**Kick-off: six-axis spray-painting robot**

Paint shops that coat vehicle parts and machine panels need a robot that reaches across a panel and into openings, so that nobody stands in the solvent mist. We are to build a six-axis industrial robot arm for them, 300 a year.

**Work**
- Reach 2,000 mm, from the base's turning axis to the first wrist axis.
- 15 kg at the tool flange, plus 20 kg of paint equipment carried near the elbow.
- Base turns at least 300° in all; each wrist axis at least 600°.
- Base and shoulder at least 100°/s, last axis at least 500°/s.
- Repeatability ±0.2 mm.
- Two shifts a day of steady strokes.

**Size**
- Mass up to 370 kg; foot within 600 mm square.
- For 400 mm behind the wrist, the arm is at most 120 mm thick, to enter openings.

**Surroundings**
- Explosive solvent vapour, paint mist and wash-down: IP65, and the IEC 60079 series for electrical equipment.
- The control cabinet stands outside the booth and supplies 200 V three-phase for 8.4 kW of motors. Dry air at 6 bar is available.

**Must fit**
- Floor: four M20 anchors on a 424 mm square.
- Tools: pilot 63 h6, centre bore 12 H7, six M5 on a 52 mm circle, and a 4 mm pin 26 mm from the centre.

**Service**
- Any motor can be changed without taking the arm's joints apart.

This is a middle-priced product: cost matters, after safety and running time. We are machine builders with our own machining shop. We cannot lap or hone gears, and the budget has no room for steel dies.

---

## What the strokes ask of the joints

The hardest pose is the arm stretched out level with everything on it. I estimate 25 kg for the lower arm, 50 for the elbow, 9 for the forearm and 7 for the wrist.

- **Shoulder:** (25 × 0.45 + 50 × 1.0 + 9 × 1.5 + 7 × 1.9 + 20 × 1.17 + 15 × 1.99) × 9.81 ≈ 1,390 N·m.
- **Elbow:** (50 × 0.1 + 9 × 0.6 + 7 × 0.96 + 20 × 0.27 + 15 × 1.09) × 9.81 ≈ 380 N·m.
- **First wrist axis:** the flange lies at most √(128² + 97²) = 161 mm away, so 150 N gives 24 N·m.
- **Second wrist axis:** 150 N × 0.097 m = 15 N·m.

## Keeping sparks from vapour, and motors from the wrist

**1. Purged rooms.** Flameproof casings would need a flame path at six shafts and at every cable entry. Instead, the base, turret and elbow are closed rooms under air pressure. A regulator drops 6 bar to 0.5 bar, an exhaust valve opens at 50 mbar, and a pressure switch and a flow switch watch the purge.

**2. Wrist motors in the elbow.** Motors at the wrist would need leads and purge air through joints that turn 720°. Three of them, 1.75 kg each and 0.8 m farther out, would also add about 40 N·m at the shoulder. They sit behind the elbow's nose, and two tubes and a rod, one inside another, carry their motion forward. The forearm is then an 85 mm tube, 105 mm at its tip, with no cable in it.

**3. An offset wrist.** Mitre gears turn the drives at the corners, three pairs in the first, two in the second and one in the third, and strain-wave reducers of 50:1 come last, so gear play is divided by 50 at the joint. The forearm lies 150 mm to one side, and the wrist's first leg brings the flange back to the middle plane.

**4. Arm lengths.** 180 mm to the shoulder, 900 mm to the elbow and √(920² + 117²) = 927 mm to the wrist make 2,007 mm.

## Six drives

| Axis | Ratio | Rated / peak, N·m | Speed, °/s |
|---|---|---|---|
| 1 | 36.75 × 79/21 = 138 | 1,055 / 2,450 | 131 |
| 2 | 161 | 1,225 / 2,695 | 112 |
| 3 | 121 | 390 / 1,029 | 196 |
| 4 | 50 × 46/37 = 62 | 39 / 73 | 392 |
| 5 | 62 | 31 / 44 | 392 |
| 6 | 50 | 17.6 / 23 | 600 |

**5. Hollow axis 1.** A solid reducer would leave the cables looping outside, in the mist. A hollow cycloidal reducer lets them rise through a steel sleeve, and a pinion beside it drives its centre gear. Its bearing takes 3,920 N·m of tilt; axis 2 at its peak asks about 3,200.

**6. Solid reducers on axes 2 and 3.** Their motors lie on the axis. Twelve M12 screws hold the lower arm by friction: 0.15 × 70 kN × 0.756 m (the sum of their radii) = 7,900 N·m. Six M14 hold 3,100 N·m at the elbow. Steel plates under the heads spread the preload on the aluminium.

**7. Stops just past the ranges.** Axis 1 has a peg and a post of soft steel, which sees 2,450 / 0.183 = 13.4 kN at peak torque. Axis 2 has polyurethane buffers: 18.7 kN on a 50 mm face is 9.5 MPa. Axis 3 has a steel dog. The post and the dog bend in a crash and are then changed.

## Long shafts in a slim forearm

**8. Support at mid-span.** The rod runs at up to 5,000 rpm. Over its whole 684 mm between bearings it would whirl near 2,050 rpm. A bronze guide at the middle halves the span, which lifts this to about 8,000. A ball bearing steadies the middle tube in the outer one.

**9. One fixed end.** Aluminium grows more than steel. A retainer clamps the front bearing beside the mitre gears, and the rear one slides, with 1 mm behind it.

**10. Spiral mitre gears.** The largest, 72 mm on the pitch circle, runs at 3,270 rpm, or 12.3 m/s. Their 20° spiral is less than the 25° pressure angle, so each pair always pushes apart, on to the shims that set its backlash.

## Making 300 a year without dies

- **Base and turret:** ductile iron, sand cast round cores. Their weight loads neither the shoulder's drive nor the elbow's.
- **Lower arm, elbow, forearm, wrist housings and hoods:** A356, sand cast. Patterns suit this volume; die casting would need the steel dies that we cannot buy. The general allowances are 1.2° of draft and 3 mm of stock. Two bulkheads in the lower arm keep its shank square under twist; their windows let one core and the conduit through.
- **Gear case, motor plate, spacer, clamps and oval covers:** milled 6061.
- **Gears:** 16MnCr5, turned, cut, case-hardened and ground in the bore. A gear maker laps the mitre pairs and hones the wrist's spur gears.
- **Shafts:** 42CrMo4, ground on their journals.
- **Connector plate, elbow dog, hub plates and brackets:** laser-cut steel.
- **Bought:** motors with brakes and absolute encoders, reducers, bearings, seals, couplings, glands, connectors and purge parts.

## Leads, air and earth

- The harness lies free for 0.95 m between two grommets, so 170° of base turn twists it about 180° a metre.
- A 27 mm conduit carries motor leads, encoder leads, earth and air from turret to elbow. Its lower clamp grips it. Two open turns inside the lower arm give slack, which the elbow draws through the upper clamp.
- Leads part at a terminal strip and a board under the elbow's hood, where they are unplugged when the conduit is changed.
- The two purge switches are live before the purge, so they have intrinsically safe leads and their own connector.

## Order of assembly

1. Fit the post, cable sleeve, neck seal, reducer 1 and centre gear to the base. Lower the turret on.
2. Fit reducer 2 and its ring, then motors 1 and 2 through the turret's sloping opening.
3. Screw on the lower arm with its buffers and dog.
4. At the bench, build the nested shafts into the forearm. Three pins through the middle mitre gear support the bearing's outer ring during pressing, so no force crosses the balls.
5. Fit reducer 3 and the gear case to the elbow, then the forearm, whose screws go in through holes in the rear wall that are plugged afterwards. Add motors 4, 6 and 5, grease the gear case, then add motor 3 and the junction.
6. Add wrist housings and reducer cartridges in turn, then the flange and covers.
7. Hang the upper arm, draw in the conduit, fit the connector plate, grease the rest, close the hoods and test for leaks.

## Check against the brief

- **Reach:** met, 2,007 mm.
- **15 kg and 20 kg:** missed for steady work at full stretch, where the shoulder needs about 1,390 N·m against 1,225 rated; its peak of 2,695 covers short strokes there. The elbow has only about 10 N·m to spare. These sums put the payload's centre at the flange; 100 mm ahead of it, the elbow too is over its rating. Before release, both axes need larger reducers, axis 2 also a slower 3 kW motor with more steady torque, and the elbow a higher ratio; these cost mass, new seats in the castings and elbow speed. The controller must hold both peaks at the table's values, which axis 1's bearing and the stops are sized for. At the wrist, a payload centre 100 mm ahead asks 35 and 30 N·m of axes 4 and 5, close to their 39 and 31 even without the wrist's own weight. The buyer must say where the tool's centre lies, so that these sums can be finished.
- **Two-shift duty:** missed at full stretch until axes 2 and 3 have their stronger drives; then to be tested, with shoulder motor heating first.
- **Turning:** met, 340° at the base and 720° at each wrist axis; with a tool fitted, the controller must keep it off the forearm.
- **Speed:** met with the drives as modelled, 131, 112 and 600°/s; at 161:1 the shoulder's slower motor must still reach 2,683 rpm to give 100°/s.
- **Repeatability:** to be tested; no encoder sits on an output.
- **Mass:** met as modelled, 330 kg against 370; the larger reducers, the other motor and the locks have to be weighed against the 40 kg left.
- **Foot:** met, 520 mm square; the connectors behind stand up to 58 mm beyond it.
- **Thickness behind the wrist:** met, 105 mm.
- **IP65 and IEC 60079:** to be tested and certified. The motors' multi-turn encoders count without a backup cell, which would stay live without the purge and could light vapour that has seeped in. They cost more, and must add no length, as motor 5 ends 7 mm from the junction's plate.
- **Supply:** met, 3 + 3 + 1.2 + 3 × 0.4 = 8.4 kW at 200 V.
- **Anchors and tool face:** met in nominal size, with four 22 mm holes on a 424 mm square, a 63 mm pilot, a 12 mm bore, six M5 on 52 mm and a 4 mm pin hole 26 mm from the centre; the flange's drawing must call for h6 and H7.
- **Motor change:** missed for axes 2 and 3 until they have bolted steel locks. All six motors come out through the two hoods, but the brakes sit in the motors, so only props hold the loaded arm while motor 2 or 3 is out. The locks must take about 1,390 N·m at the shoulder and 380 at the elbow, in whatever pose a dead motor leaves the arm; their form, and their seats on the turret, lower arm and elbow, have to be worked out. Motor 4 comes out only after the junction and motors 3, 5 and 6, so it too waits for the elbow's lock. A wrist axis loses its brake with its motor, so the tool must come off first.
- **Cost:** not costed; suppliers' prices and our shop hours have yet to be added up for 300 a year. The nested wrist has many ground parts and slow bench work.

Two more trade-offs remain. Turning axis 4 also turns 5 and 6 a little, which the controller must cancel. The last 25° of axis 2, far below the foot, need the forearm lifted first.

Two changes needed before release are not in the model yet: it still has the table's drives on axes 2 and 3, and it lacks the steel locks.

design.py (build123d, millimetres) builds the pieces and their assembly, and ends with product, the parts list, where each made piece names the folder of its shop programs. Its other words: bodies: what moves as one, the first standing still; joins: how the copies of a body hold; joints: a tree, each at 0 in the pose drawn; after: joints that move first; couples: gears, screws, belts and cables; cables: drawn only; order: each copy with the way it comes from, and how far; show: about six seconds of the product at work; stands: false if it is held, hung or bolted down; mounted: what a wall, door or bench holds; yearly: how many are made in a year; spec: the ratings, loads, sizes and flows of such a product; drives: what moves each axis; tools: tool points with their payload. Part 1 of 5:

FILE: design.py
"""Six-axis spray-painting arm: 2,000 mm reach, 15 kg payload, offset wrist driven by three nested shafts."""

import math
from functools import cache
from typing import NamedTuple

from build123d import *


# ---------------------------------------------------------------- Axes
SHOULDER_X, SHOULDER_Z = 180, 515
ARM_LENGTH = 900
FOREARM_UP, FOREARM_SIDE, FOREARM_LENGTH = 117, 150, 920
WRIST_DROP, FLANGE_REACH = 128, 97
POSE_2, POSE_3 = -35, 45  # from the upright lower arm, and from the forearm square to it
RANGE_1, RANGE_2, RANGE_3, RANGE_WRIST = (-170, 170), (-87, 170), (-120, 75), (-360, 360)

# ---------------------------------------------------------------- Shop sizes
DRAFT, STOCK = 1.2, 3  # sand castings
LEAD_IN, EDGE, PLAY, MILLED_PLAY = 0.5, 0.3, 0.04, 0.1  # chamfer of a seat, broken edge, clearance of a turned and of a milled pilot
TIGHT, SNUG, JOURNAL = 0.01, 0.005, 0.008  # mean interference of a bearing seat in aluminium (N7) and in steel (M5), and of a k5 journal: the C3 bearings keep 5 um of play
RING_PLAY = 0.2  # round the rings of axes 2 and 3
GASKET, GASKET_GAP = 1.0, 0.8  # as cut, and as squeezed
GROOVE_WIDTH, GROOVE_DEPTH = {1: 1.5, 2: 2.65}, 0.75  # for an O-ring's cord; times the cord
SEAL_WASHER, HARD_WASHER = (5.7, 9, 1), (10.5, 18, 1.6)  # bore, outside, thickness: a bonded seal for M5, and ISO 7092 for M10
LUG_T, LUG_BARREL = 0.8, 2.8  # of an earth lead's ring terminal, and the height of its barrel's middle
PITCH = {3: 0.5, 4: 0.7, 5: 0.8, 6: 1, 8: 1.25, 10: 1.5, 12: 1.75, 14: 2, 16: 2}
TAP_DRILL = {3: 2.5, 4: 3.3, 5: 4.2, 6: 5, 8: 6.8, 10: 8.5, 12: 10.2, 14: 12, 16: 14}
CLEAR = {3: 3.4, 4: 4.5, 5: 5.5, 6: 6.6, 8: 9, 10: 11, 12: 13.5, 14: 15.5}
CAP_HEAD = {3: (5.5, 2.5), 4: (7, 3), 5: (8.5, 4), 6: (10, 5), 8: (13, 6), 10: (16, 8), 12: (18, 10), 14: (21, 12)}  # ISO 4762: head, key
SUNK_HEAD = 2.24  # ISO 10642, times the thread
BEARINGS = {"687": (7, 14, 5), "697": (7, 17, 5), "6702": (15, 21, 4), "6802": (15, 24, 5), "6806": (30, 42, 7)}
CLIP_T, CLIP_GROOVE, CLIP_GAP = 1, 1.1, 2  # plain snap rings
KEY, KEY_DEPTH, KEY_SLOT = (2, 8), 1, 1.98  # DIN 6885 A, 2 x 2 x 8, and its P9 slot in the wrist's shafts
PORT_PLUG, ACCESS_PLUG = (8, 8, 1), (20, 10, 1.5)  # DIN 906 taper plugs: thread, length, pitch
GREASE_WAY, MARK = 6, (3, 1)  # the passage behind a grease port; a drilled zero mark and its depth


class Seat(NamedTuple):
    """A milled round face, pocket or bore, from top down to floor; keep is a spigot left standing in it, and lead that spigot's chamfer."""
    d: float
    top: float
    floor: float
    at: tuple = ((0, 0),)
    keep: float = 0
    fit: bool = False
    lead: float = 0


class Holes(NamedTuple):
    """Drilled holes. sink: a counterbore (diameter, depth) or a countersink (diameter, 0)."""
    at: tuple
    top: float
    d: float
    depth: float
    sink: tuple = ()
    ream: bool = False
    blind: bool = False


class Tapped(NamedTuple):
    """Tapped holes: depth is the thread's length, or the wall's if they go through."""
    at: tuple
    top: float
    d: float
    depth: float
    through: bool = False
    fine: float = 0

    @property
    def pitch(self):
        return self.fine or PITCH[self.d]

    @property
    def core(self):
        return self.d - self.fine if self.fine else TAP_DRILL[self.d]


class Gland(NamedTuple):
    """An O-ring and its groove: round a shaft at z, or in a face at z that looks toward face (1 or -1)."""
    bore: float
    z: float
    face: int = 0
    cord: float = 2
    at: tuple = (0, 0)

    @property
    def width(self):
        return GROOVE_WIDTH[self.cord]

    @property
    def floor(self):
        return self.z - self.face * GROOVE_DEPTH * self.cord

    def milled(self, step=False):
        """The groove in a face; a step is open to the pilot that the ring lies round."""
        return Seat(self.bore + 2 * self.width, self.z, self.floor, (self.at,), keep=0 if step else self.bore)


class Servo(NamedTuple):
    """Catalogue sizes of an AC servo motor with brake and absolute encoder."""
    frame: float
    length: float
    flange: float
    pilot: float
    pilot_length: float
    circle: float
    screw: int
    shaft: float
    shaft_length: float
    key: float


class Mitre(NamedTuple):
    """A mitre gear, measured along its axis from the apex: bore, hub, the shim behind it, set screw, and the bearing in its face; hand is 1 for a right-hand spiral, neck the diameter and length of a step at the hub's end, chamfer that of a plain end, and pins the places of holes through web and hub."""
    teeth: int
    face: float
    bore: float
    bore_from: float
    hub: float
    end: float
    shim: float
    screw: int
    screw_at: float
    bearing: str = ""
    bearing_at: float = 0
    hand: int = 1
    neck: tuple = ()
    chamfer: float = EDGE
    pins: tuple = ()


class Clip(NamedTuple):
    """A snap ring from z on: the diameter of its groove, and that of its free rim."""
    groove: float
    rim: float
    z: float

    @property
    def recess(self):
        """The half section of its groove."""
        return band(*sorted((self.groove, self.rim)), self.z + (CLIP_T - CLIP_GROOVE) / 2, self.z + (CLIP_T + CLIP_GROOVE) / 2)


def polar(r, angle):
    return r * math.cos(math.radians(angle)), r * math.sin(math.radians(angle))


def circle_of(count, d, start=0, skip=()):
    return tuple(polar(d / 2, start + 360 * k / count) for k in range(count) if k not in skip)


def square_of(w, h, x=0, y=0):
    return tuple((x + i * w / 2, y + j * h / 2) for i, j in ((1, 1), (-1, 1), (-1, -1), (1, -1)))


def grease_port(at, top, wall=0, passage=0):
    """The thread for a taper plug: through a wall, or blind with a passage behind it."""
    d, length, pitch = PORT_PLUG
    return [Tapped(at, top, d, wall or length + 2, through=bool(wall), fine=pitch), *([Holes(at, top, GREASE_WAY, passage)] if passage else [])]


def zero_mark(at, top):
    """One of two marks that stand in line across a joint when it is at zero."""
    return Holes((at,), top, *MARK, blind=True)


def facing(way, x_dir=(1, 0, 0), origin=(0, 0, 0)):
    """The plane from which a piece is machined or mounted: its z points toward the tool."""
    return Plane(origin, x_dir=x_dir, z_dir=way)


TOP, BOTTOM = facing((0, 0, 1)), facing((0, 0, -1))
NEAR, FAR = facing((0, -1, 0)), facing((0, 1, 0))
FRONT, REAR = facing((1, 0, 0), (0, 0, 1)), facing((-1, 0, 0), (0, 0, 1))

# ---------------------------------------------------------------- Motors
BIG_SERVO = Servo(130, 245, 12, 110, 6, 145, 8, 22, 55, 6)  # 3 kW: axes 1 and 2
MID_SERVO = Servo(110, 200, 12, 95, 5, 130, 8, 19, 55, 6)  # 1.2 kW: axis 3
SMALL_SERVO = Servo(60, 135, 7, 50, 3, 70, 5, 14, 30, 5)  # 400 W: axes 4 to 6
RATIO_1, RATIO_2, RATIO_3, RATIO_WRIST = 36.75, 161, 121, 50

# ---------------------------------------------------------------- Base
FOOT, FOOT_T, FOOT_CORNER, FOOT_NOTCH, FOOT_ROUND = 520, 24, 80, 214, 210
CONE_R, CONE_TOP_R, CONE_TOP = 186, 140, 172
NECK_D, NECK_FROM, NECK_TOP = 250, 184, 258
SIDE_BOX, SIDE_BOX_TOP, FOOT_BLEND = 234, 130, 9
REAR_BOX_W, REAR_FACE = 200, 282
REAR_BOX = ((-220, 208), (-172, 166))  # its top steps down between these places
# Past the range of axis 1 the peg meets a post of soft steel. It bears the drive's peak, 13.4 kN, without a set; in a crash it bends at 22 to 30 kN,
# takes the arm's 563 J in 8 degrees or less, and is changed
POST_X, POST, POST_TOP = -181, (44.45, 25.4), 261
POST_COLLAR, POST_MOUTH, POST_FLOOR, POST_BOSS = 76, 178, 146, (96, 137)  # its socket
POST_SOCKET, POST_CORNER = (POST[0] + 14.4, POST[1] + 0.2), 7.2  # the round ends lie beyond the post's edges
POST_SET = Tapped(((POST_X + 15, 6.5 - POST_MOUTH),), POST_COLLAR / 2 - 1, 6, POST_COLLAR / 2 - 1 - POST_SOCKET[1] / 2, through=True)  # from the far side
NECK_RIB, NECK_RIB_TOP = (22, 18), 231
BASE_WALL, BASE_FLOOR, DECK, DECK_T = 19, 22, 212, 26
WINDOW, WINDOW_Z = (128, 144), 113  # height and width, in the rear face
ANCHORS = Holes(square_of(424, 424), FOOT_T, 22, FOOT_T)  # for M20 anchors
BASE_DOWELS = Holes(((212, 150), (-212, -150)), FOOT_T, 12, FOOT_T, ream=True)
EARTH = Tapped(((-212, 150),), FOOT_T, 8, FOOT_T, through=True)
FOOT_RELIEF = (34, 5)  # under the dowel and earth holes
LASHING = Tapped(((42, 184), (42, -184)), SIDE_BOX / 2 + 1, 10, 16)  # in the front of the side boxes, and alike in their rear: a fork bracket clasps each box
DRAIN_1, NECK_MARK = grease_port(((0, -223),), 125.3, wall=16.5), zero_mark((0, -250), 124.6)  # on the far side of the neck

# Axis 1: hollow cycloidal reducer of RV-120C size, its carrier on the deck; its bearing takes a tilt of 3,920 N m, and axis 2 at its peak asks 3,200
R1_FLANGE, R1_CASE, R1_CARRIER, R1_BORE, R1_HUB = 250, 200, 170, 70, 96
R1_FLANGE_Z, R1_TOP, R1_PILOT = (NECK_TOP + 1, 281), 287, 4
R1_SCREW_SEAT, R1_GLAND = 268, Gland(R1_CASE - 3, 284)
NECK_SEAL, SLEEVE_SEAL = (R1_CASE, 230, 15), (65, 80, 8)
CARRIER_THREADS = Tapped(circle_of(9, 140, 20), DECK, 12, 17.5)
SLEEVE_BORE, SLEEVE_FLANGE, SLEEVE_FLANGE_T = 58, 80, 5
GROMMET, GROMMET_CORNER, GROMMET_LIP, GROMMET_H = 52, 14, 3, 16  # one on the tray and one on the turret clamp the harness
HARNESS = {"earth": (4, (0, 0)), **{lead: (d, polar(17, angle)) for lead, d, angle in (  # each lead's diameter and its place in the grommets
    ("elbow motors", 11, 0), ("encoder 2", 6, 50), ("elbow encoders", 7, 90), ("encoder 1", 6, 130), ("motor 1", 11, 180), ("air", 6, 240), ("motor 2", 11, 300))}}
BRACKET_H, BRACKET_BACK, BRACKET_W, BRACKET_FRONT = 76, 62, 72, -32  # a bent C over the sleeve
BRACKET_FOOT, BRACKET_WING, BRACKET_TOE, BRACKET_CUT, BRACKET_SCREWS = 110, 20, 13, 70, ((45, 22), (-45, 22))
GEAR_MODULE, CENTRE_TEETH, PINION_TEETH, CENTRE_Z = 2, 79, 21, (295, 313)
MOTOR_1_Y, MOTOR_1_Z = -GEAR_MODULE * (CENTRE_TEETH + PINION_TEETH) / 2, 348
CENTRE_WEB, CENTRE_RECESS = 11, 124
CENTRE_HOLES = Holes(circle_of(6, 83), CENTRE_Z[0] + CENTRE_WEB, CLEAR[6], CENTRE_WEB)

# Connector plate and what it carries: x up, z out of the rear face
PLATE, PLATE_T = (164, 180), 9.53
PLATE_SCREWS = square_of(146, 162) + ((73, 0), (-73, 0))
PORTS = {"power": ((36, -42), 36), "signal": ((38, 6), 25), "regulator": ((-10, 44), 16), "switch": ((-10, 4), 12), "purge": ((-20, -22), 12), "exhaust": ((-12, -52), 20)}
PORT_PITCH, POWER_DEPTH, SIGNAL_DEPTH, PURGE_DEPTH, EXHAUST_DEPTH = 1.5, 36, 22, 26, 26
REGULATOR_H, SWITCH_H = 48, 40
TRAY_T, TRAY_X, TRAY_W, TRAY_LENGTH, TRAY_LIP = 1.9, -58, 128, 225, 24
TRAY_END, TRAY_GROMMET = 78, 44  # the lip that holds the harness
TRAY_SCREWS, PLATE_EARTH = ((-43, 22), (-43, -22)), (14, 22)
BOARD, BOARD_T, BOARD_AT, BOARD_HOLES, STANDOFF = (70, 100), 1.6, (-148, 0), (62, 92), 10
PLUGS = {"cabinet": (22, 0), "axis 1": (-22, 30), "axis 2": (-22, -30), "elbow": (-22, 0)}  # on the board
STRIP_AT, STRIP, STRIP_FOOT, STRIP_WAYS, STRIP_PITCH, FIXING_SPAN = (-81, 0), (36, 40), 4, 16, 6.35, 48  # width and height; ways in each deck
STRIP_DECK = 14  # the step between its two decks

# ---------------------------------------------------------------- Turret
TURRET_NEAR, TURRET_FAR, TURRET_EDGE = 220, 138, 15
TURRET_REAR, TURRET_BOTTOM, TURRET_R = -167, 293, 153
CHIN_X = 208  # where the tangent from the front meets the bottom
TURRET_CORNERS = (70, 94, 70)  # rear top, rear bottom, chin
TURRET_WALL, TURRET_SIDE_WALL = 14, 18
TURRET_FOOT_D, FOOT_RING_TOP = 257, 312
DOME_D, GEAR_ROOM, GEAR_ROOF, PINION_ROOM, PINION_FLOOR = 196, 170, 318, 50, 292
SEAM_ANGLE, SEAM_Z = 42, 364  # the hood's seam rises from the far wall toward the lower arm
HOOD_WALL, HOOD_RIM, HOOD_EAR = 6, 8, 12
HOOD_ROWS = (  # height over the seam; how far the rear, front, lower and upper edges have drawn in
    (0, 0, 0, 0, 0), (30, 1, 1, 16, 35), (60, 3, 3, 32, 69), (90, 6, 7, 51, 103), (115, 14, 15, 74, 133), (132, 30, 32, 102, 162), (140, 56, 60, 132, 194))
HOOD_SCREWS = (((-149, 110), 180), ((-149, 250), 180), ((-144, 345), 180), ((-70, 424), 90), ((35, 424), 90), ((-70, 20), 270), ((70, 20), 270), ((232, 20), 270))  # place, way out
HOOD_WELL, WELL_D, WELL_POST, WELL_CAP = (290, 196), 14.5, 25, (133, 8)  # the screw that holds the front down lies in a well under the crown
# The hood bears on a washer at each screw, which leaves its sponge gasket 36 % squeezed: 1 N a mm of seam, 2.8 kN with the purge air
HOOD_GASKET, HOOD_SPACER = 2.5, (6.4, 12, 1.6)
PEG_R, PEG_BOSS, PEG_BOSS_Z, PEG_PIN, PEG_SLEEVE, PEG_END = 183, 39, 265, 20, 29, 243
PEG_SHANK, PEG_RIB = 26, (90, 324)
STOPPER = (7.8, 8)  # in the holes that run on behind the threads of motors 1 and 2
TURRET_FITTING = (88, 333)
TURRET_EARTH, EARTH_SPOT = (54, 325), 22  # for the lower arm's earth lead
FITTING_THREAD, FITTING_COLLAR, CONDUIT, CONDUIT_BORE = 36, 41, 27, 22
FITTING_LENGTH, FITTING_PROUD, FITTING_SOCKET = 30, 2, 24  # the conduit goes to the floor of its socket
FITTING_NUT, FITTING_SEAL = (32, 9), 9  # thread and length of the sunk nut, and the length of the ring that it squeezes on to the conduit
IN_CONDUIT = {"elbow motors": (-4.5, 0), "elbow encoders": (5.5, 4), "air": (4.5, -4.5), "earth": (-1, 8)}  # they fill 46 % of its bore
STOP_R, STOP_LUGS = 144, ((274.5, -34, 291, (17, 56)), (180.5, 53, 282, (28, 44)))  # each lug of axis 2: the line that its face stands beside and how far, its tip and size
MARK_LUG, MARK_LUG_AT, MARK_LUG_FACE, ZERO_SLOT = (26, 16), (6, 140), 238, (6, 4)  # at zero a gauge slides into its slot and the one in the arm's dog
SMALL_LUG, SMALL_LUG_AT, SMALL_LUG_FACE = (12, 12), (-55, 143), 226
INLET_1_Z, INLET_1_BOSS = 305, 26  # grease goes in at the centre gear's teeth, and out of the base's neck
TURRET_HOLES = Holes(circle_of(12, 233, 15, skip=(8, 9)), FOOT_RING_TOP, CLEAR[10], FOOT_RING_TOP - R1_FLANGE_Z[1])
SCREW_SEALS = [Gland(10, FOOT_RING_TOP - GROOVE_WIDTH[2] / 2, at=at) for at in TURRET_HOLES.at]  # round each shank, under its hardened washer: 38 kN press the iron with 320 MPa
SCREW_SEAL_SEATS = Seat(10 + 4 * GROOVE_DEPTH, FOOT_RING_TOP, FOOT_RING_TOP - GROOVE_WIDTH[2], TURRET_HOLES.at)


class Cycloid(NamedTuple):
    """A solid-centre cycloidal reducer and its seat. Heights count from the middle plane toward the lower arm."""
    flange: float
    spigot: float
    output: float
    rear: float
    flange_from: float
    flange_to: float
    face: float
    case_holes: tuple
    case_screw: int
    wall: float
    motor_face: float
    output_holes: tuple
    output_screw: int
    seal: tuple
    flange_ring: float
    grease_at: float


ARM_PILOT, ARM_PILOT_T = 50, 4
CLUSTERS = tuple(p for a in (90, 210, 330) for p in (polar(48, a), polar(68, a), polar(68, a - 17), polar(68, a + 17)))
ROWS = tuple(p for a in (0, 180) for p in (polar(41, a), polar(49, a - 31), polar(49, a + 31)))
R2 = Cycloid(244, 182, 160, 194, 200, 222, 268, circle_of(12, 226), 10, 179, 168, CLUSTERS, 12, (160, 190, 12), R1_GLAND.bore, -70)  # RV-125N size, flange and output drilled to order
R3 = Cycloid(190, 145, 126, 251, 257, 273, 318, circle_of(16, 175, 11.25), 8, 242, 230, ROWS, 14, (126, 150, 8), 152, 46)  # RV-40E size
ELBOW_RING_SCREWS = tuple(R3.case_holes[k] for k in (-1, 1, 3, 5))  # these go in from inside, where a driver reaches through the hood's opening
RING_FACE_SCREWS = tuple(R3.case_holes[k] for k in (7, 10, 13))  # and these from outside, sunk in the ring behind the lower arm
REDUCER_3_SCREWS = tuple(p for p in R3.case_holes if p not in ELBOW_RING_SCREWS + RING_FACE_SCREWS)
SHOULDER_BOSS, SHOULDER_BOSS_FACE = 258, 230
SHOULDER_RING_FACE, SHOULDER_NOSE, SHOULDER_NOSE_END = 243, 208, 281
ELBOW_BOSS, ELBOW_BOSS_FACE, ELBOW_FLARE = 200, 287, 16
ELBOW_RING_FACE, ELBOW_NOSE, ELBOW_NOSE_END = 291, 158, 320
ELBOW_LUGS, ELBOW_LUG_BORE, ELBOW_LUG_TIP = ((-2, 50), (94, 137)), 171, 312

# ---------------------------------------------------------------- Lower arm: z along it; depths count toward the near side
SHOULDER_HUB, ELBOW_HUB = 98, 71
SHANK = ((150, 77), (772, 65))  # place, half width
ARM_PARTING, ARM_EDGE, ARM_WALL = 344, 11, 8
ARM_OUTSIDE = ((-110, 392), (450, 428), (980, 402))
ARM_INSIDE = ((-110, 270), (450, 323), (980, 322))
POCKET_ENDS, POCKET_CORNER, SHOULDER_RIM, ELBOW_RIM, RIM_EDGE = (137, 772), 14, 350, 362, 5
SHOULDER_FLOOR, ELBOW_FLOOR, SHOULDER_HUB_FACE, ELBOW_HUB_FACE = 315, 348, 283, 323
BULKHEADS, BULKHEAD_T = ((156, 369), (765, 385)), 12  # behind each pocket a wall keeps the shank square when it is twisted: place, depth of its window
ARM_WINDOW, ARM_WINDOW_FLARE = 46, 3  # for the conduit and the core
FLOOR_STOCK = 2  # on the pads in the pockets' floors
PAD_AT, PAD_TOP, PAD_SPAN, PAD_W = (188, 741), 431, 60, 22
CLAMP_AT = ((103, 378), (825, 388))  # place, depth of the conduit
CLAMP, CLAMP_SPAN, CLAMP_FOOT, CLAMP_ARCH, CLAMP_EAR = (80, 20), 60, 19, 22, 9  # length and thickness; heights from the conduit's middle
CLAMP_GRIP, CLAMP_EDGE = 1, 3  # how much lower the bore lies in the cap that grips; the caps' rounded edges
HUB_PLATE_T, CLUSTER_RIM, ROW_PLATE, ELBOW_DISC = 4.76, 12, (50.5, 25), 48  # steel plates spread the hub screws' preload: 200 MPa on the casting
ARM_EARTH, PLUG_RING = (-46, 36), (10.2, 14, 1)  # in the shoulder's pocket; DIN 7603, under a hub's grease plug
# Past the range of axis 2 a buffer on the arm's dog meets a lug. The drive's peak, 18.7 kN, presses it with 9.5 MPa; it takes the arm's 306 J in 13 mm, at 47 kN
DOG_AT, DOG, DOG_TIP, DOG_ROOT, DOG_RIB = (-7, 149), (38, 50), 241, 307, 340
BUFFER, BUFFER_CAP, BUFFER_STUD, BUFFER_DEPTH = (50, 33), 5, (10, 14), 267
# Past the range of axis 3 a steel dog meets the end of a lug. It bears the drive's peak, 11.7 kN, without a set; in a crash it bends at 21 to 27 kN,
# which press the lug with 150 MPa, takes the forearm's 157 J in 5 degrees, and is changed
ELBOW_DOG, ELBOW_DOG_T, ELBOW_DOG_HEAD, ELBOW_DOG_SPLAY = 32, 19.05, (81, 97, 112), 12  # width, thickness; the head's end, shoulder and neck, from axis 3
DOG_SEAT, DOG_SEAT_W, DOG_SEAT_SCREWS, DOG_PLAY = (172, 250), 76, (205, 235), 0.4  # the slotted boss that holds it, from axis 3
GREASE_AT, GREASE_HOLE = (R2.grease_at, ARM_LENGTH + R3.grease_at), 4

# ---------------------------------------------------------------- Elbow housing: x along the forearm
ELBOW_NEAR, ELBOW_RIM_Y, ELBOW_EDGE, ELBOW_FAR_DRAFT = 272, 34, 34, 5
ELBOW_R, ELBOW_TOP, ELBOW_CORNER, ELBOW_BELLY = 105, 197, 102, 27
ELBOW_KNOB, ELBOW_KNOB_D, ELBOW_KNOB_TO, ELBOW_KNOB_RUN = (-50, 135), 120, 212, 50  # the swelling where the conduit enters, and its run into the top edge
NOSE_FROM, NOSE_RING, NOSE_FACE, NOSE_D, NOSE_BLEND = 250, 319, 340, 166, 16
ELBOW_WALL, NOSE_WALL_FROM = 9, 300
NOSE_SEAT, CASE_PILOT, CASE_PILOT_T = 122, 113, 4  # the boss behind the nose, and the recess in it that centres the gear case
TOP_PADS, TOP_PAD_Z = ((253, 310, 234, 66), (196, 209, 250, 107)), 202  # from and to along the forearm, near and far end
TOP_STEP, TOP_STUD, PAD_CORNER, PAD_CHAMFER = (-12, 125, 257), (124, -245), 5, 18
LOAD_THREADS = ((278, 193), (300, 193))  # two M8 in the far end of the large pad hold, with the M5 in the stud, what is carried on the pads
OUTLET_3_Y = 245.5  # grease leaves reducer 3 under the housing
ELBOW_FITTING, REAR_FLAT = (-55, 138), 0.2 - ELBOW_R
LID_INSET, LID_FRONT, LID_H, LID_WALL, LID_EAR = 15, 240, 36, 5, 9
LID_SCREWS = (((-85, 45), 180), ((-30, 170), 110), ((100, 175), 90), ((233, 150), 0), ((233, 55), 0), ((130, -27), 298), ((0, -85), 270))

# Junction under the elbow's hood, where the leads from the conduit end: x along the forearm, y down, z out of the opening
JUNCTION_DEPTH, JUNCTION_OUTLINE = 76, ((72, -60), (-76, -60), (-76, -108), (-8, -169), (72, -169))
JUNCTION_SCREWS = (((10, -162), 270), ((62, -162), 270), ((-68, -76), 180))  # place, and the way to the wall that its boss grows from
JUNCTION_GROMMET, JUNCTION_GROMMET_AT, TRUNKS = 36, (-38, -98), {"elbow motors": (0, 6), "elbow encoders": (0, -8)}
ELBOW_STRIP_AT, ELBOW_STRIP_WAYS = (28, -91), 12
ELBOW_BOARD, ELBOW_BOARD_AT, ELBOW_BOARD_HOLES = (70, 34), (34, -138), (62, 26)
ELBOW_PLUGS = {"base": (-22, 0), "axis 3": (3, 0), "axis 4": (10, 0), "axis 5": (17, 0), "axis 6": (24, 0)}  # on the board

# Wrist drive, along the forearm from axis 3
SPUR_MODULE, SPUR_TEETH, WRIST_PINION_TEETH, SPUR_FACE = 1.5, 46, 37, 10
MOTOR_OFFSET = SPUR_MODULE * (SPUR_TEETH + WRIST_PINION_TEETH) / 2
MOTOR_FACE, CASE_FROM, CASE_FLOOR, CASE_WIDE, CASE_SCREW_SEAT = 214, 224, 252, 258, 218
CASE, CASE_CORNER, SPACER_LENGTH, SPACER_SPIGOT = (114, 196), 30, 55, 6
CASE_SCREWS, CASE_SCREW_SINK = circle_of(4, 96, skip=(1,)), (11, 7)  # sunk in the nose, they hold the gear case while the forearm is off
SPUR_5_AT, SPUR_4_AT, PINION_LENGTH = 225, 238, 23
COUPLING, COUPLING_HUB, COUPLING_END = (30, 32), 11, 210
ROD_FROM, PILOT_RING = COUPLING_END - COUPLING_HUB, 59  # a ring on the pilots of motors 4 and 5 lets each come out with its pinion
PLATE_FIXINGS, PLATE_DOWELS, DOWEL = square_of(86, 164) + ((48, 0), (-48, 0)), ((46, 44), (-46, -44)), (6, 16)
FOREARM_SCREWS = square_of(82, 51)  # through motor plate, gear case and nose; they go in straight through the rear wall
ACCESS = ((91, 68, 57), (105, 102, 91))  # upper and lower holes in the rear wall: where the thread starts, the plug's top, the boss's end
NOSE_DOWEL, TIP_DOWEL, SMALL_DOWEL = (0, 48), (-47.5, 0), (4, 12)  # they clock the gear case, the forearm and the wrist

# ---------------------------------------------------------------- Forearm
SPIGOT, FOREARM_FROM, TUBE_D, TUBE_WALL = 76, 260, 85, 7
FLARE_D, WAIST_D, COLLAR_D, COLLAR_Z = 137, 99, 104, (394, 405)
TIP_FLARE, TIP_FACE, TIP_D, TIP_SCREW_SEAT, TIP_STEP = (775, 824), 838, 105, 826, 1
TIP_SCREW_ANGLES = (55, 125, 235, 305)
TIP_SCREWS = tuple(polar(47.5, angle) for angle in TIP_SCREW_ANGLES)
FOREARM_PADS, FOREARM_PAD, FOREARM_PAD_TOP = (457, 757), (40, 14), 46
OUTER_TUBE, MIDDLE_TUBE, CROSS_WALL, ROD_D = (31.75, 3.05), (15.875, 2.1), 3.05, 7.938  # stock sizes
# At mid-span the rod runs in a guide in the middle tube, and that in a ball bearing in the outer tube: the rod whirls at 8,200 rpm, and runs to 5,000
GUIDE_AT, GUIDE_LENGTH, GUIDE_PLAY, GUIDE_FLOAT, FLAT = 550, 20, 0.05, 0.2, 0.5
ROD_GROUND, STEADY_FROM, STEADY_LENGTH = 7.89, 533, 24
# The warm forearm grows more than the steel tube: a retainer clamps the front bearing, which locates all three shafts, and the rear one slides
FLOAT, FLOAT_PLAY = 1, 0.02  # behind the rear bearing's outer ring, and round it (G7)
RETAINER, RETAINER_GRIP = (39, 68, 1.21), 0.1  # bore, outside, thickness; how far the front bearing stands out of its seat
RETAINER_SCREWS, RETAINER_PLAY, RETAINER_RIM = circle_of(3, 55, 60), 0.3, 2  # a rim round its recess centres it
NOSE_GLAND = Gland(116, -NOSE_FACE, 1)  # outside the forearm's screws

# ---------------------------------------------------------------- Wrist
# Spiral mitre gears, lapped in pairs, for up to 12.3 m/s. The spiral is less than the pressure angle, so that a pair always pushes apart, on to its shims
MITRE_MODULE, MITRE_ADDENDUM, MITRE_DEDENDUM, MITRE_BACKLASH = 2, 0.8, 1.0, 0.16
MITRE_PRESSURE, MITRE_SPIRAL, MITRE_CROWN = 25, 20, 0.02  # transverse pressure angle, spiral angle, and how far a flank falls off to toe and heel
SHIM, END_GAP = 0.5, 0.8  # shims of 0.2 to 0.8 set the backlash; shaft ends and rear shoulders stand clear by more
SMALL = Mitre(13, 5, 7, 10.5, 15, 21, 9, 4, 17)
MIDDLE = Mitre(25, 6, 15, 27.5, 24, 40, 18, 4, 33.5, "687", 21)
MIDDLE_WIDE = MIDDLE._replace(bore=25, hub=34, shim=0, hand=-1)
# Three press pins reach through a middle gear to the outer ring of the bearing behind it, so that no force goes through the balls; the hub's chamfer clears the large gear
PIN_HOLE, PIN_CIRCLE = 3, 21.5  # for pins of 2.5
MIDDLE_DRILLED = MIDDLE._replace(hub=28, chamfer=2, pins=circle_of(3, PIN_CIRCLE, 60))
LARGE = Mitre(36, 7, 30, 46.5, 42, 57, 34, 5, 51, "6802", 40)
LARGE_NECKED = LARGE._replace(neck=(36, 1.5))  # on the outer tube it reaches through the bearing retainer


class Corner(NamedTuple):
    """A wrist housing: one leg along x toward the forearm, one along y toward the flange, cut at 45 degrees through their crossing."""
    r: float
    room: float
    inlet: float
    inlet_wall: float
    inlet_bore: float
    outlet: float
    outlet_wall: float
    outlet_bore: float


class Wave(NamedTuple):
    """A hollow strain-wave unit with its crossed-roller bearing, measured from the apex of the gears that drive it."""
    flange: float
    spigot: float
    spigot_from: float
    flange_from: float
    flange_to: float
    output: float
    face: float
    shaft: tuple
    hollow: float
    flange_holes: tuple
    output_holes: tuple


CORNER_1 = Corner(52.5, 42, FOREARM_LENGTH - TIP_FACE, 24, SPIGOT, 68, 16, 76)
CORNER_2 = Corner(48, 38, 63, 17, 55, 58, 13, 60)
CORNER_3 = Corner(41, 32.5, 50, 13, 32, 53, 13, 32)
R4 = Wave(90, 76, 58, CORNER_1.outlet, 80, 70, 96, (LARGE.bore, LARGE.bore_from, FOREARM_SIDE - MIDDLE.end), 21, circle_of(12, 84, 15), circle_of(16, 62, 11.25))  # SHG-20 size
R5 = Wave(82, 60, 50, CORNER_2.outlet, 73.5, 62, 84, (MIDDLE_WIDE.bore, MIDDLE.bore_from, 92), 14, circle_of(12, 74, 15), circle_of(16, 54, 11.25))  # SHG-17 size
CAP_T, CAP_NOSE, R6_D, R6_FACE, R6_OUTPUT = 5, 22, 63, 82, 36  # CSD-17 size
R6_PILOT, R6_PILOT_T, R6_PLAY = 45, 2.5, 0.02  # H7/h6: the cap's spigot centres the case on the wave generator's bearings
R6_SCREW_SEAT, R6_RACE = 75.5, 47
R6_HOLES, FLANGE_SCREWS = circle_of(6, 55, 30), circle_of(8, 28)
TIP_GLAND, R6_GLAND = Gland(SPIGOT, CORNER_1.inlet, 1), Gland(47, CORNER_3.outlet + CAP_T, -1, 1)
COVER_T, COVER_RECESS, COVER_EDGE = 5.5, 2, 1.2
CORNER_BLEND, CORNER_EDGE = 6, 3  # in the crook of each housing, and round the last one's outlet
COVER_RIM = 5.5  # to a cover's four sunk screws, which are painted over
FLANGE_D, FLANGE_RECESS, FLANGE_BORE, FLANGE_CIRCLE = 63, (38, 4.5), 12, 52


# ================================================================ Features
def broken(profile, size=EDGE):
    """A half section, counter-clockwise in (r, z), with its outside corners chamfered; a third number gives a corner's own size."""
    out = []
    for before, corner, after in zip(profile[-1:] + profile[:-1], profile, profile[1:] + profile[:1]):
        p = Vector(corner[:2])
        a, b = (p - Vector(before[:2])).normalized(), (Vector(after[:2]) - p).normalized()
        cut = corner[2] if len(corner) > 2 else size
        if p.X > 0 and cut and a.cross(b).Z > 0.95:
            out += [tuple(p - a * cut)[:2], tuple(p + b * cut)[:2]]
        else:
            out.append(corner[:2])
    return out


def drawn(points, plane=Plane.XZ):
    with BuildSketch(plane) as sketch:
        Polygon(*points, align=None)
    return sketch.sketch


def spin(profile, mode=Mode.ADD, plane=TOP):
    """Revolves a half section (r, z) about the plane's z."""
    revolve(drawn(profile, Plane(plane.origin, x_dir=plane.x_dir, z_dir=-plane.y_dir)), Axis(plane.origin, plane.z_dir), mode=mode)


def band(bore, d, z0, z1):
    return [(bore / 2, z0), (d / 2, z0), (d / 2, z1), (bore / 2, z1)]


def boss(plane, at, d, z0, z1, taper=0, mode=Mode.ADD):
    """Round bosses, or with Mode.SUBTRACT bores, from z0 to z1 of the plane; taper narrows them toward z1."""
    with BuildSketch(plane.offset(z0)) as sketch:
        with Locations(*at):
            Circle(d / 2)
    extrude(sketch.sketch, z1 - z0, taper=taper, mode=mode)


def pad(plane, at, size, corner, z0, z1, taper=0, turn=0, mode=Mode.ADD):
    """Pads with rounded corners, from z0 to z1 of the plane."""
    with BuildSketch(plane.offset(z0)) as sketch:
        with Locations(*at):
            if corner:
                RectangleRounded(*size, corner, rotation=turn)
            else:
                Rectangle(*size, rotation=turn)
    extrude(sketch.sketch, z1 - z0, taper=taper, mode=mode)


def drill_point(d):
    return d / 2 / math.tan(math.radians(59))


def hollow_of(feature):
    """The half section of what one seat or hole takes away."""
    r, top = feature.d / 2, feature.top
    if isinstance(feature, Seat):
        lead, inner = LEAD_IN * feature.fit, feature.keep / 2
        if inner:
            return [(inner, feature.floor), (r, feature.floor), (r, top), *([(inner - feature.lead, top)] if feature.lead else []), (inner, top - feature.lead)]
        return [(0, feature.floor), (r, feature.floor), *([(r, top - lead)] if lead else []), (r + lead, top), (0, top)]
    end = top - feature.depth
    if isinstance(feature, Tapped):
        if feature.through:
            return band(0, feature.d, end - 0.5, top)
        floor = end - 1.6 * feature.pitch
        return [(0, floor - drill_point(feature.core)), (feature.core / 2, floor), (feature.core / 2, end), (r, end), (r, top), (0, top)]
    bottom = [(0, end - drill_point(feature.d)), (r, end)] if feature.blind else [(0, end - 0.5), (r, end - 0.5)]
    if not feature.sink:
        return [*bottom, (r, top), (0, top)]
    wide, deep = feature.sink[0] / 2, feature.sink[1]
    return [*bottom, *([(r, top - deep), (wide, top - deep)] if deep else [(r, top - wide + r)]), (wide, top), (0, top)]


def machine(*sides):
    """Cuts the seats and holes of each side: (plane, features)."""
    for plane, features in sides:
        for feature in features:
            tool = Solid.revolve(drawn(hollow_of(feature)).face(), 360, Axis.Z)
            add([plane.location * Pos(*at) * tool for at in feature.at], mode=Mode.SUBTRACT)


def grooves(*glands):
    for g in glands:
        section = band(g.bore, g.bore + 2 * g.width, *sorted((g.z, g.floor))) if g.face else band(g.bore, g.bore + 2 * g.cord, g.z - g.width / 2, g.z + g.width / 2)
        spin(section, Mode.SUBTRACT)


def flipped(at):
    """The same places, seen from the opposite side."""
    return tuple((x, -y) for x, y in at)


def servo_holes(servo, x=0, y=0):
    return tuple((x + u, y + v) for u, v in circle_of(4, servo.circle, 45))


def spur_outline(module, teeth):
    """Involute teeth at 20 degrees with 0.05 module of backlash each; a tooth stands on +x."""
    pitch_r = module * teeth / 2
    base, tip, root = pitch_r * math.cos(math.radians(20)), pitch_r + module, pitch_r - 1.25 * module

    def flank(r, side, turn):
        involute = lambda a: math.tan(a) - a
        half = (math.pi / 2 - 0.05) / teeth + involute(math.radians(20)) - involute(math.acos(min(base / r, 1)))
        return polar(r, turn + side * math.degrees(half))

    with BuildSketch() as sketch:
        with BuildLine():
            for k in range(teeth):
                turn, start = 360 * k / teeth, max(base, root)
                for side in (-1, 1):
                    ThreePointArc(*(flank(r, side, turn) for r in (start, pitch_r, tip)))
                    if start > root:
                        Line(flank(root, side, turn), flank(start, side, turn))
                ThreePointArc(flank(tip, -1, turn), polar(tip, turn), flank(tip, 1, turn))
                Line(flank(root, 1, turn), flank(root, -1, turn + 360 / teeth))
        make_face()
    return sketch.sketch


def spur_teeth(module, teeth, z0, z1):
    """Cuts the tooth gaps into a blank."""
    with BuildSketch(TOP.offset(z0 - 0.2)) as gaps:
        Circle(module * (teeth / 2 + 2))
        add(spur_outline(module, teeth), mode=Mode.SUBTRACT)
    extrude(gaps.sketch, z1 - z0 + 0.4, mode=Mode.SUBTRACT)


def keyway_top(servo):
    return servo.shaft / 2 + 0.4 * servo.key + 0.3


def keyway(servo, z0, z1):
    """DIN 6885 hub keyway on +x."""
    pad(TOP, [(keyway_top(servo) / 2, 0)], (keyway_top(servo), servo.key), 0, z0, z1, mode=Mode.SUBTRACT)


def set_screw_hole(d, z, hub, bore, way=1):
    """A radial thread through a hub, on +x or -x."""
    return (FRONT if way > 0 else REAR, [Tapped(((z, 0),), hub / 2, d, hub / 2 - math.sqrt(bore**2 - d**2) / 2, through=True)])


def flats(d, places):
    """Flats on +x for D bores: (from, to) along the shaft."""
    for z0, z1 in places:
        pad(TOP, [(d / 2, 0)], (2 * FLAT, d), 0, z0, z1, mode=Mode.SUBTRACT)


def key_slots(d, places):
    """Closed slots on +x, with their middles at these places along the shaft."""
    with BuildSketch(FRONT.offset(d / 2 - KEY_DEPTH)) as slots:
        with Locations(*((z, 0) for z in places)):
            SlotOverall(KEY[1], KEY_SLOT)
    extrude(slots.sketch, KEY[0], mode=Mode.SUBTRACT)


def key_top(bore):
    return bore / 2 + KEY[0] - KEY_DEPTH


def small_keyway(bore, z0, z1):
    """A hub's keyway on +x for the wrist's keys; the set screw over it bears on the key."""
    top = key_top(bore) + 0.1
    pad(TOP, [(top / 2, 0)], (top, KEY[0]), 0, z0, z1, mode=Mode.SUBTRACT)


def cut_sheet(outline, thickness):
    with BuildPart() as part:
        extrude(outline, thickness)
    return part.part


# ================================================================ Base
REAR_SIDE = facing((-1, 0, 0), (0, 0, 1), (0, 0, WINDOW_Z))
CARRIER_SEAT = Seat(R1_CARRIER, DECK + R1_PILOT, DECK, fit=True)
BASE_SIDES = (
    (BOTTOM, []),
    (TOP, [
        Seat(NECK_D + 10, NECK_TOP + STOCK, NECK_TOP),
        Seat(NECK_SEAL[1], NECK_TOP, NECK_TOP - NECK_SEAL[2], fit=True),
        CARRIER_SEAT,
        Seat(SLEEVE_FLANGE, DECK, DECK - SLEEVE_FLANGE_T, fit=True),
        Seat(40, FOOT_T, FOOT_T - 2, ANCHORS.at),
        Seat(POST_COLLAR + 4, REAR_BOX[0][1] + 1, POST_MOUTH, ((POST_X, 0),)),
        CARRIER_THREADS]),
    (TOP, [ANCHORS, BASE_DOWELS, EARTH]),
    (REAR_SIDE, [Tapped(PLATE_SCREWS, REAR_FACE, 6, 13)]),
    (FRONT, [LASHING]),
    (REAR, [LASHING]),
    (FAR, [*DRAIN_1, NECK_MARK, POST_SET]),
)


def rear_box(inset, rear):
    """The rear box, or inset, the room in it."""
    (x0, top), (x1, low) = REAR_BOX
    floor = FOOT_T + inset * 0.6
    with BuildPart() as part:
        pad(TOP, [((rear - 60) / 2, 0)], (-rear - 60, REAR_BOX_W + 6 - 2 * inset), 0, floor, top - inset, DRAFT)
        with BuildSketch(Plane.XZ) as step:
            Polygon((x0 - inset / 2 - 20, top - inset + 20 * (top - low) / (x1 - x0)), (x1 - inset / 2, low - inset), (0, low - inset), (0, top + 20), align=None)
        extrude(step.sketch, REAR_BOX_W, both=True, mode=Mode.SUBTRACT)
        fillet(part.edges().filter_by(Axis.Y).filter_by_position(Axis.X, x0 - 15, x1 + 5).filter_by_position(Axis.Z, low - 20, top), 18)
        fillet([e for e in part.edges() if e.center().Z > low - 20 and abs(e.center().Y) > 60 and e.center().X < -70], 9)
    return part.part


def blended_wall(plane, width, z0, z1):
    """The coves by which the two sides of a box run into the foot; the plane's y points up."""
    with BuildSketch(plane.offset(z0)) as section:
        with Locations((0, FOOT_T)):
            Rectangle(width + 2 * FOOT_BLEND - 1, 2 * FOOT_BLEND)
        with Locations(*((side * (width / 2 + FOOT_BLEND - 0.5), FOOT_T + FOOT_BLEND - 0.2) for side in (1, -1))):
            Circle(FOOT_BLEND, mode=Mode.SUBTRACT)
    extrude(section.sketch, z1 - z0)


@cache
def base_outside():
    with BuildPart() as part:
        with BuildSketch(TOP.offset(FOOT_T)) as foot:
            RectangleRounded(FOOT, FOOT, FOOT_CORNER)
            with Locations((FOOT / 2, 0)):
                Rectangle(FOOT / 2, FOOT_NOTCH, mode=Mode.SUBTRACT)
            Circle(FOOT_ROUND + 2)
            fillet([v for v in foot.vertices() if abs(abs(v.Y) - FOOT_NOTCH / 2) < 0.1], 10)
        extrude(amount=-FOOT_T - STOCK, taper=DRAFT)
        boss(TOP, BASE_DOWELS.at + EARTH.at, FOOT_RELIEF[0], -STOCK - 1, FOOT_RELIEF[1], 10, Mode.SUBTRACT)
        with BuildSketch(Plane.XZ) as cone:
            Polygon((0, 10), (FOOT_ROUND, 10), (FOOT_ROUND, FOOT_T), (CONE_R, FOOT_T + 4), (CONE_TOP_R, CONE_TOP), (NECK_D / 2 + 1, NECK_FROM), (NECK_D / 2 - 0.7, NECK_TOP + STOCK), (0, NECK_TOP + STOCK), align=None)
            for r, size in ((CONE_R, 28), (CONE_TOP_R, 14), (NECK_D / 2 + 1, 4)):
                fillet([v for v in cone.vertices() if abs(v.X - r) < 0.01], size)
        revolve(axis=Axis.Z)
        with BuildPart() as boxes:
            pad(TOP, [(0, 0)], (SIDE_BOX + 2, FOOT), 0, FOOT_T, SIDE_BOX_TOP, DRAFT)
            fillet(boxes.edges().filter_by_position(Axis.Z, FOOT_T + 1, SIDE_BOX_TOP), 7)
        fillet(part.edges(Select.NEW).filter_by_position(Axis.Z, FOOT_T + 1, CONE_TOP), 5)
        add(rear_box(0, -REAR_FACE - 5.5))
        fillet(part.edges(Select.NEW).filter_by_position(Axis.Z, FOOT_T + 10, CONE_TOP), 4)
        blended_wall(NEAR, SIDE_BOX + 2, 7 - FOOT / 2, FOOT / 2 - 7)
        blended_wall(facing((1, 0, 0), (0, 1, 0)), REAR_BOX_W + 6, 1 - FOOT / 2, 0)
        boss(TOP, [(POST_X, 0)], POST_COLLAR, REAR_BOX[1][1] - 8, POST_MOUTH + STOCK, DRAFT)
        pad(TOP, [(-NECK_D / 2, 0)], NECK_RIB, 4, REAR_BOX[1][1] - 8, NECK_RIB_TOP, DRAFT)
    return part.part

@cache
def base_room():
    """One core: the cone, the three boxes, the window and the way up through the deck."""
    slope = (CONE_R - CONE_TOP_R) / (CONE_TOP - FOOT_T)
    with BuildPart() as part:
        with BuildSketch(Plane.XZ) as cone:
            Polygon((0, BASE_FLOOR), (CONE_R - BASE_WALL, BASE_FLOOR), (CONE_R - BASE_WALL - slope * (CONE_TOP - BASE_FLOOR), CONE_TOP - 6), (NECK_D / 2 - 24, DECK - DECK_T), (0, DECK - DECK_T), align=None)
            fillet([v for v in cone.vertices() if v.X > 1], 8)
        revolve(axis=Axis.Z)
        add(rear_box(BASE_WALL, -REAR_FACE + 20))
        with BuildPart() as boxes:
            pad(TOP, [(0, 0)], (SIDE_BOX - 2 * BASE_WALL + 2, FOOT - 2 * BASE_WALL), 0, BASE_FLOOR, SIDE_BOX_TOP - BASE_WALL, DRAFT)
            fillet(boxes.edges(), 7)
        for side in (FRONT, REAR):
            boss(side, LASHING.at, 24, LASHING.top, LASHING.top - 27, 3, Mode.SUBTRACT)
        spin(broken(band(0, *POST_BOSS, REAR_BOX[0][1]), 6), Mode.SUBTRACT, facing((0, 0, 1), origin=(POST_X, 0, 0)))
        pad(REAR_SIDE, [(0, 0)], WINDOW, 14, REAR_FACE - 24, REAR_FACE + 12)
        boss(TOP, [(0, 0)], SLEEVE_BORE + 2, DECK - DECK_T - 5, DECK + R1_PILOT + 1)
    return part.part


@cache
def base_cup():
    """The hollow of the neck, in which reducer 1 stands."""
    with BuildPart() as part:
        boss(TOP, [(0, 0)], NECK_SEAL[1] - 6, NECK_TOP + STOCK + 1, DECK + R1_PILOT, 2)
        fillet(part.edges().group_by(Axis.Z)[0], 5)
    return part.part


def make_base():
    with BuildPart() as part:
        add(base_outside())
        add([base_room(), base_cup()], mode=Mode.SUBTRACT)
        split(bisect_by=TOP)
        split(bisect_by=REAR_SIDE.offset(REAR_FACE), keep=Keep.BOTTOM)
        pad(TOP, [(POST_X, 0)], POST_SOCKET, POST_CORNER, POST_FLOOR, POST_MOUTH + 1, mode=Mode.SUBTRACT)
        machine(*BASE_SIDES)
    return part.part


def make_stop_post():
    with BuildPart() as part:
        pad(TOP, [(0, 0)], POST, 0, 0, POST_TOP - POST_FLOOR)
    return part.part


# ================================================================ Turret
SHOULDER = facing((0, -1, 0), origin=(SHOULDER_X, 0, SHOULDER_Z))
SHOULDER_INSIDE = facing((0, 1, 0), origin=(SHOULDER_X, 0, SHOULDER_Z))
SEAM = facing((0, math.sin(math.radians(SEAM_ANGLE)), math.cos(math.radians(SEAM_ANGLE))), origin=(0, TURRET_FAR, SEAM_Z))  # its y runs down the slope
HOOD_AT = flipped((*(at for at, _ in HOOD_SCREWS), HOOD_WELL))
WELL_AT = HOOD_AT[-1]
MOTOR_1_AT = ((0, MOTOR_1_Y),)
PEG_SEAT = Tapped(((PEG_R, 0),), -PEG_BOSS_Z - PEG_SHANK, 16, 19)
MOTOR_1_GLAND = Gland(BIG_SERVO.pilot, MOTOR_1_Z, 1, at=MOTOR_1_AT[0])


def motor_gland(unit, servo):
    return Gland(servo.pilot, -unit.motor_face, 1)


def earth_thread(unit, servo):
    """Over the motor, in the face that it sits on."""
    return Tapped(((0, -servo.circle / 2 - 1),), -unit.motor_face, 6, 11)


def cycloid_seats(unit, servo, boss_d, boss_face, ring_screws):
    """What is machined for a reducer from outside, and for its ring's screws and its motor from inside."""
    outside = [
        Seat(boss_d + 4, boss_face + STOCK, boss_face),
        Seat(unit.flange, boss_face, unit.flange_from, fit=True),
        Seat(unit.spigot + 1, unit.flange_from, unit.rear - 0.5),
        Holes(ring_screws, unit.flange_from, CLEAR[unit.case_screw], unit.flange_from - unit.wall + 2)]
    inside = [
        Seat(servo.circle + 21, -unit.motor_face + 2, -unit.motor_face),
        motor_gland(unit, servo).milled(step=True),
        Seat(servo.pilot, motor_gland(unit, servo).floor, -unit.rear, fit=True),
        Seat(2 * unit.case_screw, -unit.wall + 14, -unit.wall, flipped(ring_screws)),
        Tapped(servo_holes(servo), -unit.motor_face, servo.screw, 15),
        earth_thread(unit, servo)]
    return outside, inside


SHOULDER_OUT, SHOULDER_IN = cycloid_seats(R2, BIG_SERVO, SHOULDER_BOSS, SHOULDER_BOSS_FACE, R2.case_holes)
HOLDING_HOLES = (  # drilled right through the casting, which is then held by them; the heads lie sunk under the faces to be milled
    (TOP, [Holes(servo_holes(BIG_SERVO, 0, MOTOR_1_Y), MOTOR_1_Z + STOCK, TAP_DRILL[8], MOTOR_1_Z + STOCK - TURRET_BOTTOM)]),
    (BOTTOM, [Holes(flipped(TURRET_HOLES.at), 8 - R1_FLANGE_Z[1], d, depth, blind=True) for d, depth in ((14, 13), (TAP_DRILL[8], 44))]),
    (SHOULDER, [Holes(at, SHOULDER_BOSS_FACE + STOCK, d, depth, blind=True) for at, d, depth in ((R2.case_holes, 14, 38), (R2.case_holes, TAP_DRILL[8], 58), (servo_holes(BIG_SERVO), TAP_DRILL[8], 68))]),
)
TURRET_SIDES = (
    (BOTTOM, [
        Seat(TURRET_FOOT_D + 4, STOCK + 4 - R1_FLANGE_Z[1], -R1_FLANGE_Z[1]),
        Seat(R1_CASE, -R1_FLANGE_Z[1], -R1_TOP - 1, fit=True),
        Seat(GEAR_ROOM, -R1_TOP - 1, -GEAR_ROOF),
        Seat(SLEEVE_SEAL[0] + 3, -GEAR_ROOF, -MOTOR_1_Z),
        Seat(PEG_BOSS + 4, STOCK - PEG_BOSS_Z, -PEG_BOSS_Z, ((PEG_R, 0),)),
        Seat(PEG_PIN, -PEG_BOSS_Z, PEG_SEAT.top, PEG_SEAT.at),
        PEG_SEAT]),
    (TOP, [
        Seat(DOME_D - 70, MOTOR_1_Z + STOCK, MOTOR_1_Z),
        Seat(BIG_SERVO.frame + 14, MOTOR_1_Z + STOCK, MOTOR_1_Z, MOTOR_1_AT),
        Seat(32, MOTOR_1_Z + STOCK, MOTOR_1_Z, servo_holes(BIG_SERVO, 0, MOTOR_1_Y)),
        MOTOR_1_GLAND.milled(step=True),
        Seat(BIG_SERVO.pilot, MOTOR_1_GLAND.floor, MOTOR_1_Z - BIG_SERVO.pilot_length - 1, MOTOR_1_AT, fit=True),
        Seat(PINION_ROOM, MOTOR_1_Z - BIG_SERVO.pilot_length - 1, PINION_FLOOR, MOTOR_1_AT),
        Seat(SLEEVE_SEAL[1], MOTOR_1_Z, MOTOR_1_Z - SLEEVE_SEAL[2] - 1, fit=True),
        Seat(19, FOOT_RING_TOP + 16, FOOT_RING_TOP, TURRET_HOLES.at),
        SCREW_SEAL_SEATS,
        TURRET_HOLES,
        Tapped(servo_holes(BIG_SERVO, 0, MOTOR_1_Y), MOTOR_1_Z, 8, 15)]),
    (SHOULDER, SHOULDER_OUT),
    (NEAR, [
        Seat(FITTING_COLLAR + 2, TURRET_NEAR + 1, TURRET_NEAR - 1, (TURRET_FITTING,)),
        Tapped((TURRET_FITTING,), TURRET_NEAR - 1, FITTING_THREAD, TURRET_SIDE_WALL, through=True, fine=PORT_PITCH),
        Seat(EARTH_SPOT, TURRET_NEAR + 1, TURRET_NEAR - 0.3, (TURRET_EARTH,)),
        Tapped((TURRET_EARTH,), TURRET_NEAR - 0.3, 6, 10.5)]),
    (SHOULDER_INSIDE, SHOULDER_IN),
    (SEAM, [Tapped(HOOD_AT, 0, 6, 14)]),
)
INLET_1 = grease_port(((0, -INLET_1_Z),), TURRET_FAR, passage=TURRET_FAR - GEAR_ROOM / 2 + 1)
TURRET_JIG = ((FAR, [*INLET_1, zero_mark((0, -R1_TOP), TURRET_FOOT_D / 2)]), (TOP, [Tapped(BRACKET_SCREWS, MOTOR_1_Z, 5, 10)]))


def turret_outline(inset=0):
    """The side view at the parting, in the plane NEAR."""
    top, r = SHOULDER_Z + TURRET_R, TURRET_R
    on_front = lambda angle: (SHOULDER_X + polar(r, angle)[0], SHOULDER_Z + polar(r, angle)[1])
    corners = ((TURRET_REAR, top), (TURRET_REAR, TURRET_BOTTOM), (CHIN_X, TURRET_BOTTOM))
    chin = Vector(corners[2]) - Vector(SHOULDER_X, SHOULDER_Z)
    leave = math.degrees(math.atan2(chin.Y, chin.X) + math.acos(r / chin.length))
    with BuildSketch() as sketch:
        with BuildLine():
            Polyline(on_front(90), *corners, on_front(leave))
            ThreePointArc(on_front(leave), on_front(20), on_front(90))
        make_face()
        for corner, size in zip(corners, TURRET_CORNERS):
            fillet(sketch.vertices().sort_by_distance((*corner, 0))[0], size)
        if inset:
            offset(amount=-inset)
    return sketch.sketch


def drafted(outline, parting, near, far, near_edge, far_edge, far_draft=DRAFT):
    """An outline in the plane NEAR, drawn both ways from its parting, with rounded edges."""
    face = (NEAR.offset(parting) * outline).face()
    with BuildPart() as part:
        extrude(face, near - parting, dir=(0, -1, 0), taper=DRAFT)
        extrude(face, parting - far, dir=(0, 1, 0), taper=far_draft)
        for end, size in ((0, near_edge), (-1, far_edge)):
            if size:
                fillet(part.faces().sort_by(Axis.Y)[end].edges(), size)
    return part.part


@cache
def turret_block():
    """Tub and hood as one body, before the seam parts them."""
    return drafted(turret_outline(), 0, TURRET_NEAR, -TURRET_FAR, TURRET_EDGE, TURRET_EDGE)


@cache
def turret_outside():
    with BuildPart() as part:
        add(turret_block())
        boss(TOP, [(0, 0)], TURRET_FOOT_D, R1_FLANGE_Z[1] - STOCK, FOOT_RING_TOP + 1)
        boss(TOP, [(PEG_R, 0)], PEG_BOSS, PEG_BOSS_Z - STOCK, TURRET_BOTTOM + 12)
        fillet(part.edges(Select.NEW), 3)
        boss(SHOULDER, [(0, 0)], SHOULDER_BOSS + 2, TURRET_NEAR - 5, SHOULDER_BOSS_FACE + STOCK, 4)
        fillet(part.edges(Select.NEW), 3)
        for angle, face, tip, size in STOP_LUGS:
            beside = face + math.copysign(size[1] / 2, face)
            pad(SHOULDER, [tuple(Vector(STOP_R, beside).rotate(Axis.Z, angle))[:2]], size, 3, TURRET_NEAR - 5, tip, DRAFT, angle)
            fillet(part.edges(Select.NEW), 2)
        for at, size, face in ((MARK_LUG_AT, MARK_LUG, MARK_LUG_FACE), (SMALL_LUG_AT, SMALL_LUG, SMALL_LUG_FACE)):
            pad(SHOULDER, [at], size, 2, TURRET_NEAR - 16, face, DRAFT)
        boss(FAR, INLET_1[0].at, INLET_1_BOSS, TURRET_FAR - 18, TURRET_FAR, 2)
    return part.part


@cache
def turret_room():
    with BuildPart() as part:
        add(drafted(turret_outline(TURRET_WALL), 0, TURRET_NEAR - TURRET_SIDE_WALL, TURRET_WALL - TURRET_FAR, 6, 6))
        with BuildPart(mode=Mode.SUBTRACT):
            boss(TOP, [(0, 0)], TURRET_FOOT_D + 12, TURRET_BOTTOM, FOOT_RING_TOP + 2)
            boss(TOP, [(0, 0)], DOME_D + 6, FOOT_RING_TOP, GEAR_ROOF + 16, 8)
            boss(TOP, [(0, 0)], DOME_D - 76, GEAR_ROOF, MOTOR_1_Z + STOCK, 3)
            boss(TOP, servo_holes(BIG_SERVO, 0, MOTOR_1_Y), 34, TURRET_BOTTOM, MOTOR_1_Z + STOCK, 3)
            boss(TOP, MOTOR_1_AT, BIG_SERVO.frame + 4, TURRET_BOTTOM, MOTOR_1_Z + STOCK, 2)
            pad(TOP, [(0, MOTOR_1_Y / 2 + 4)], (BIG_SERVO.circle - 50, 20), 0, GEAR_ROOF, MOTOR_1_Z + STOCK)
            pad(TOP, [(PEG_R + (PEG_BOSS - PEG_RIB[0]) / 2, 0)], (PEG_RIB[0], PEG_BOSS), 15, TURRET_BOTTOM, PEG_RIB[1], 3)
            boss(SHOULDER, [(0, 0)], SHOULDER_BOSS + 6, TURRET_NEAR, R2.wall - 2, 3)
            boss(SHOULDER, [(0, 0)], BIG_SERVO.circle + 20, R2.wall, R2.motor_face - 2, 3)
            boss(SEAM, HOOD_AT[:-1], 28, -26, STOCK + 1)
            pad(SEAM, [(WELL_AT[0] + 12, WELL_AT[1])], (46, 22), 8, -22, STOCK + 1)
    return part.part


@cache
def turret_recesses():
    """The rough-cast seats of both reducers."""
    with BuildPart() as part:
        boss(SHOULDER, [(0, 0)], R2.flange - 6, SHOULDER_BOSS_FACE + STOCK + 1, R2.flange_from + STOCK, 3)
        boss(SHOULDER, [(0, 0)], R2.spigot - 4, R2.flange_from + STOCK + 1, R2.rear + 2, 3)
        boss(SHOULDER, [(0, 0)], BIG_SERVO.pilot - 6, R2.flange_from + STOCK + 1, R2.motor_face - 4, 2)
        boss(TOP, [(0, 0)], GEAR_ROOM - 6, R1_FLANGE_Z[1] - STOCK - 4, GEAR_ROOF - STOCK, 2)
        boss(TOP, [(0, 0)], SLEEVE_SEAL[0] - 3, GEAR_ROOF - STOCK - 1, MOTOR_1_Z + STOCK + 1)
        boss(TOP, MOTOR_1_AT, PINION_ROOM - 6, PINION_FLOOR + STOCK, MOTOR_1_Z + STOCK + 1)
    return part.part
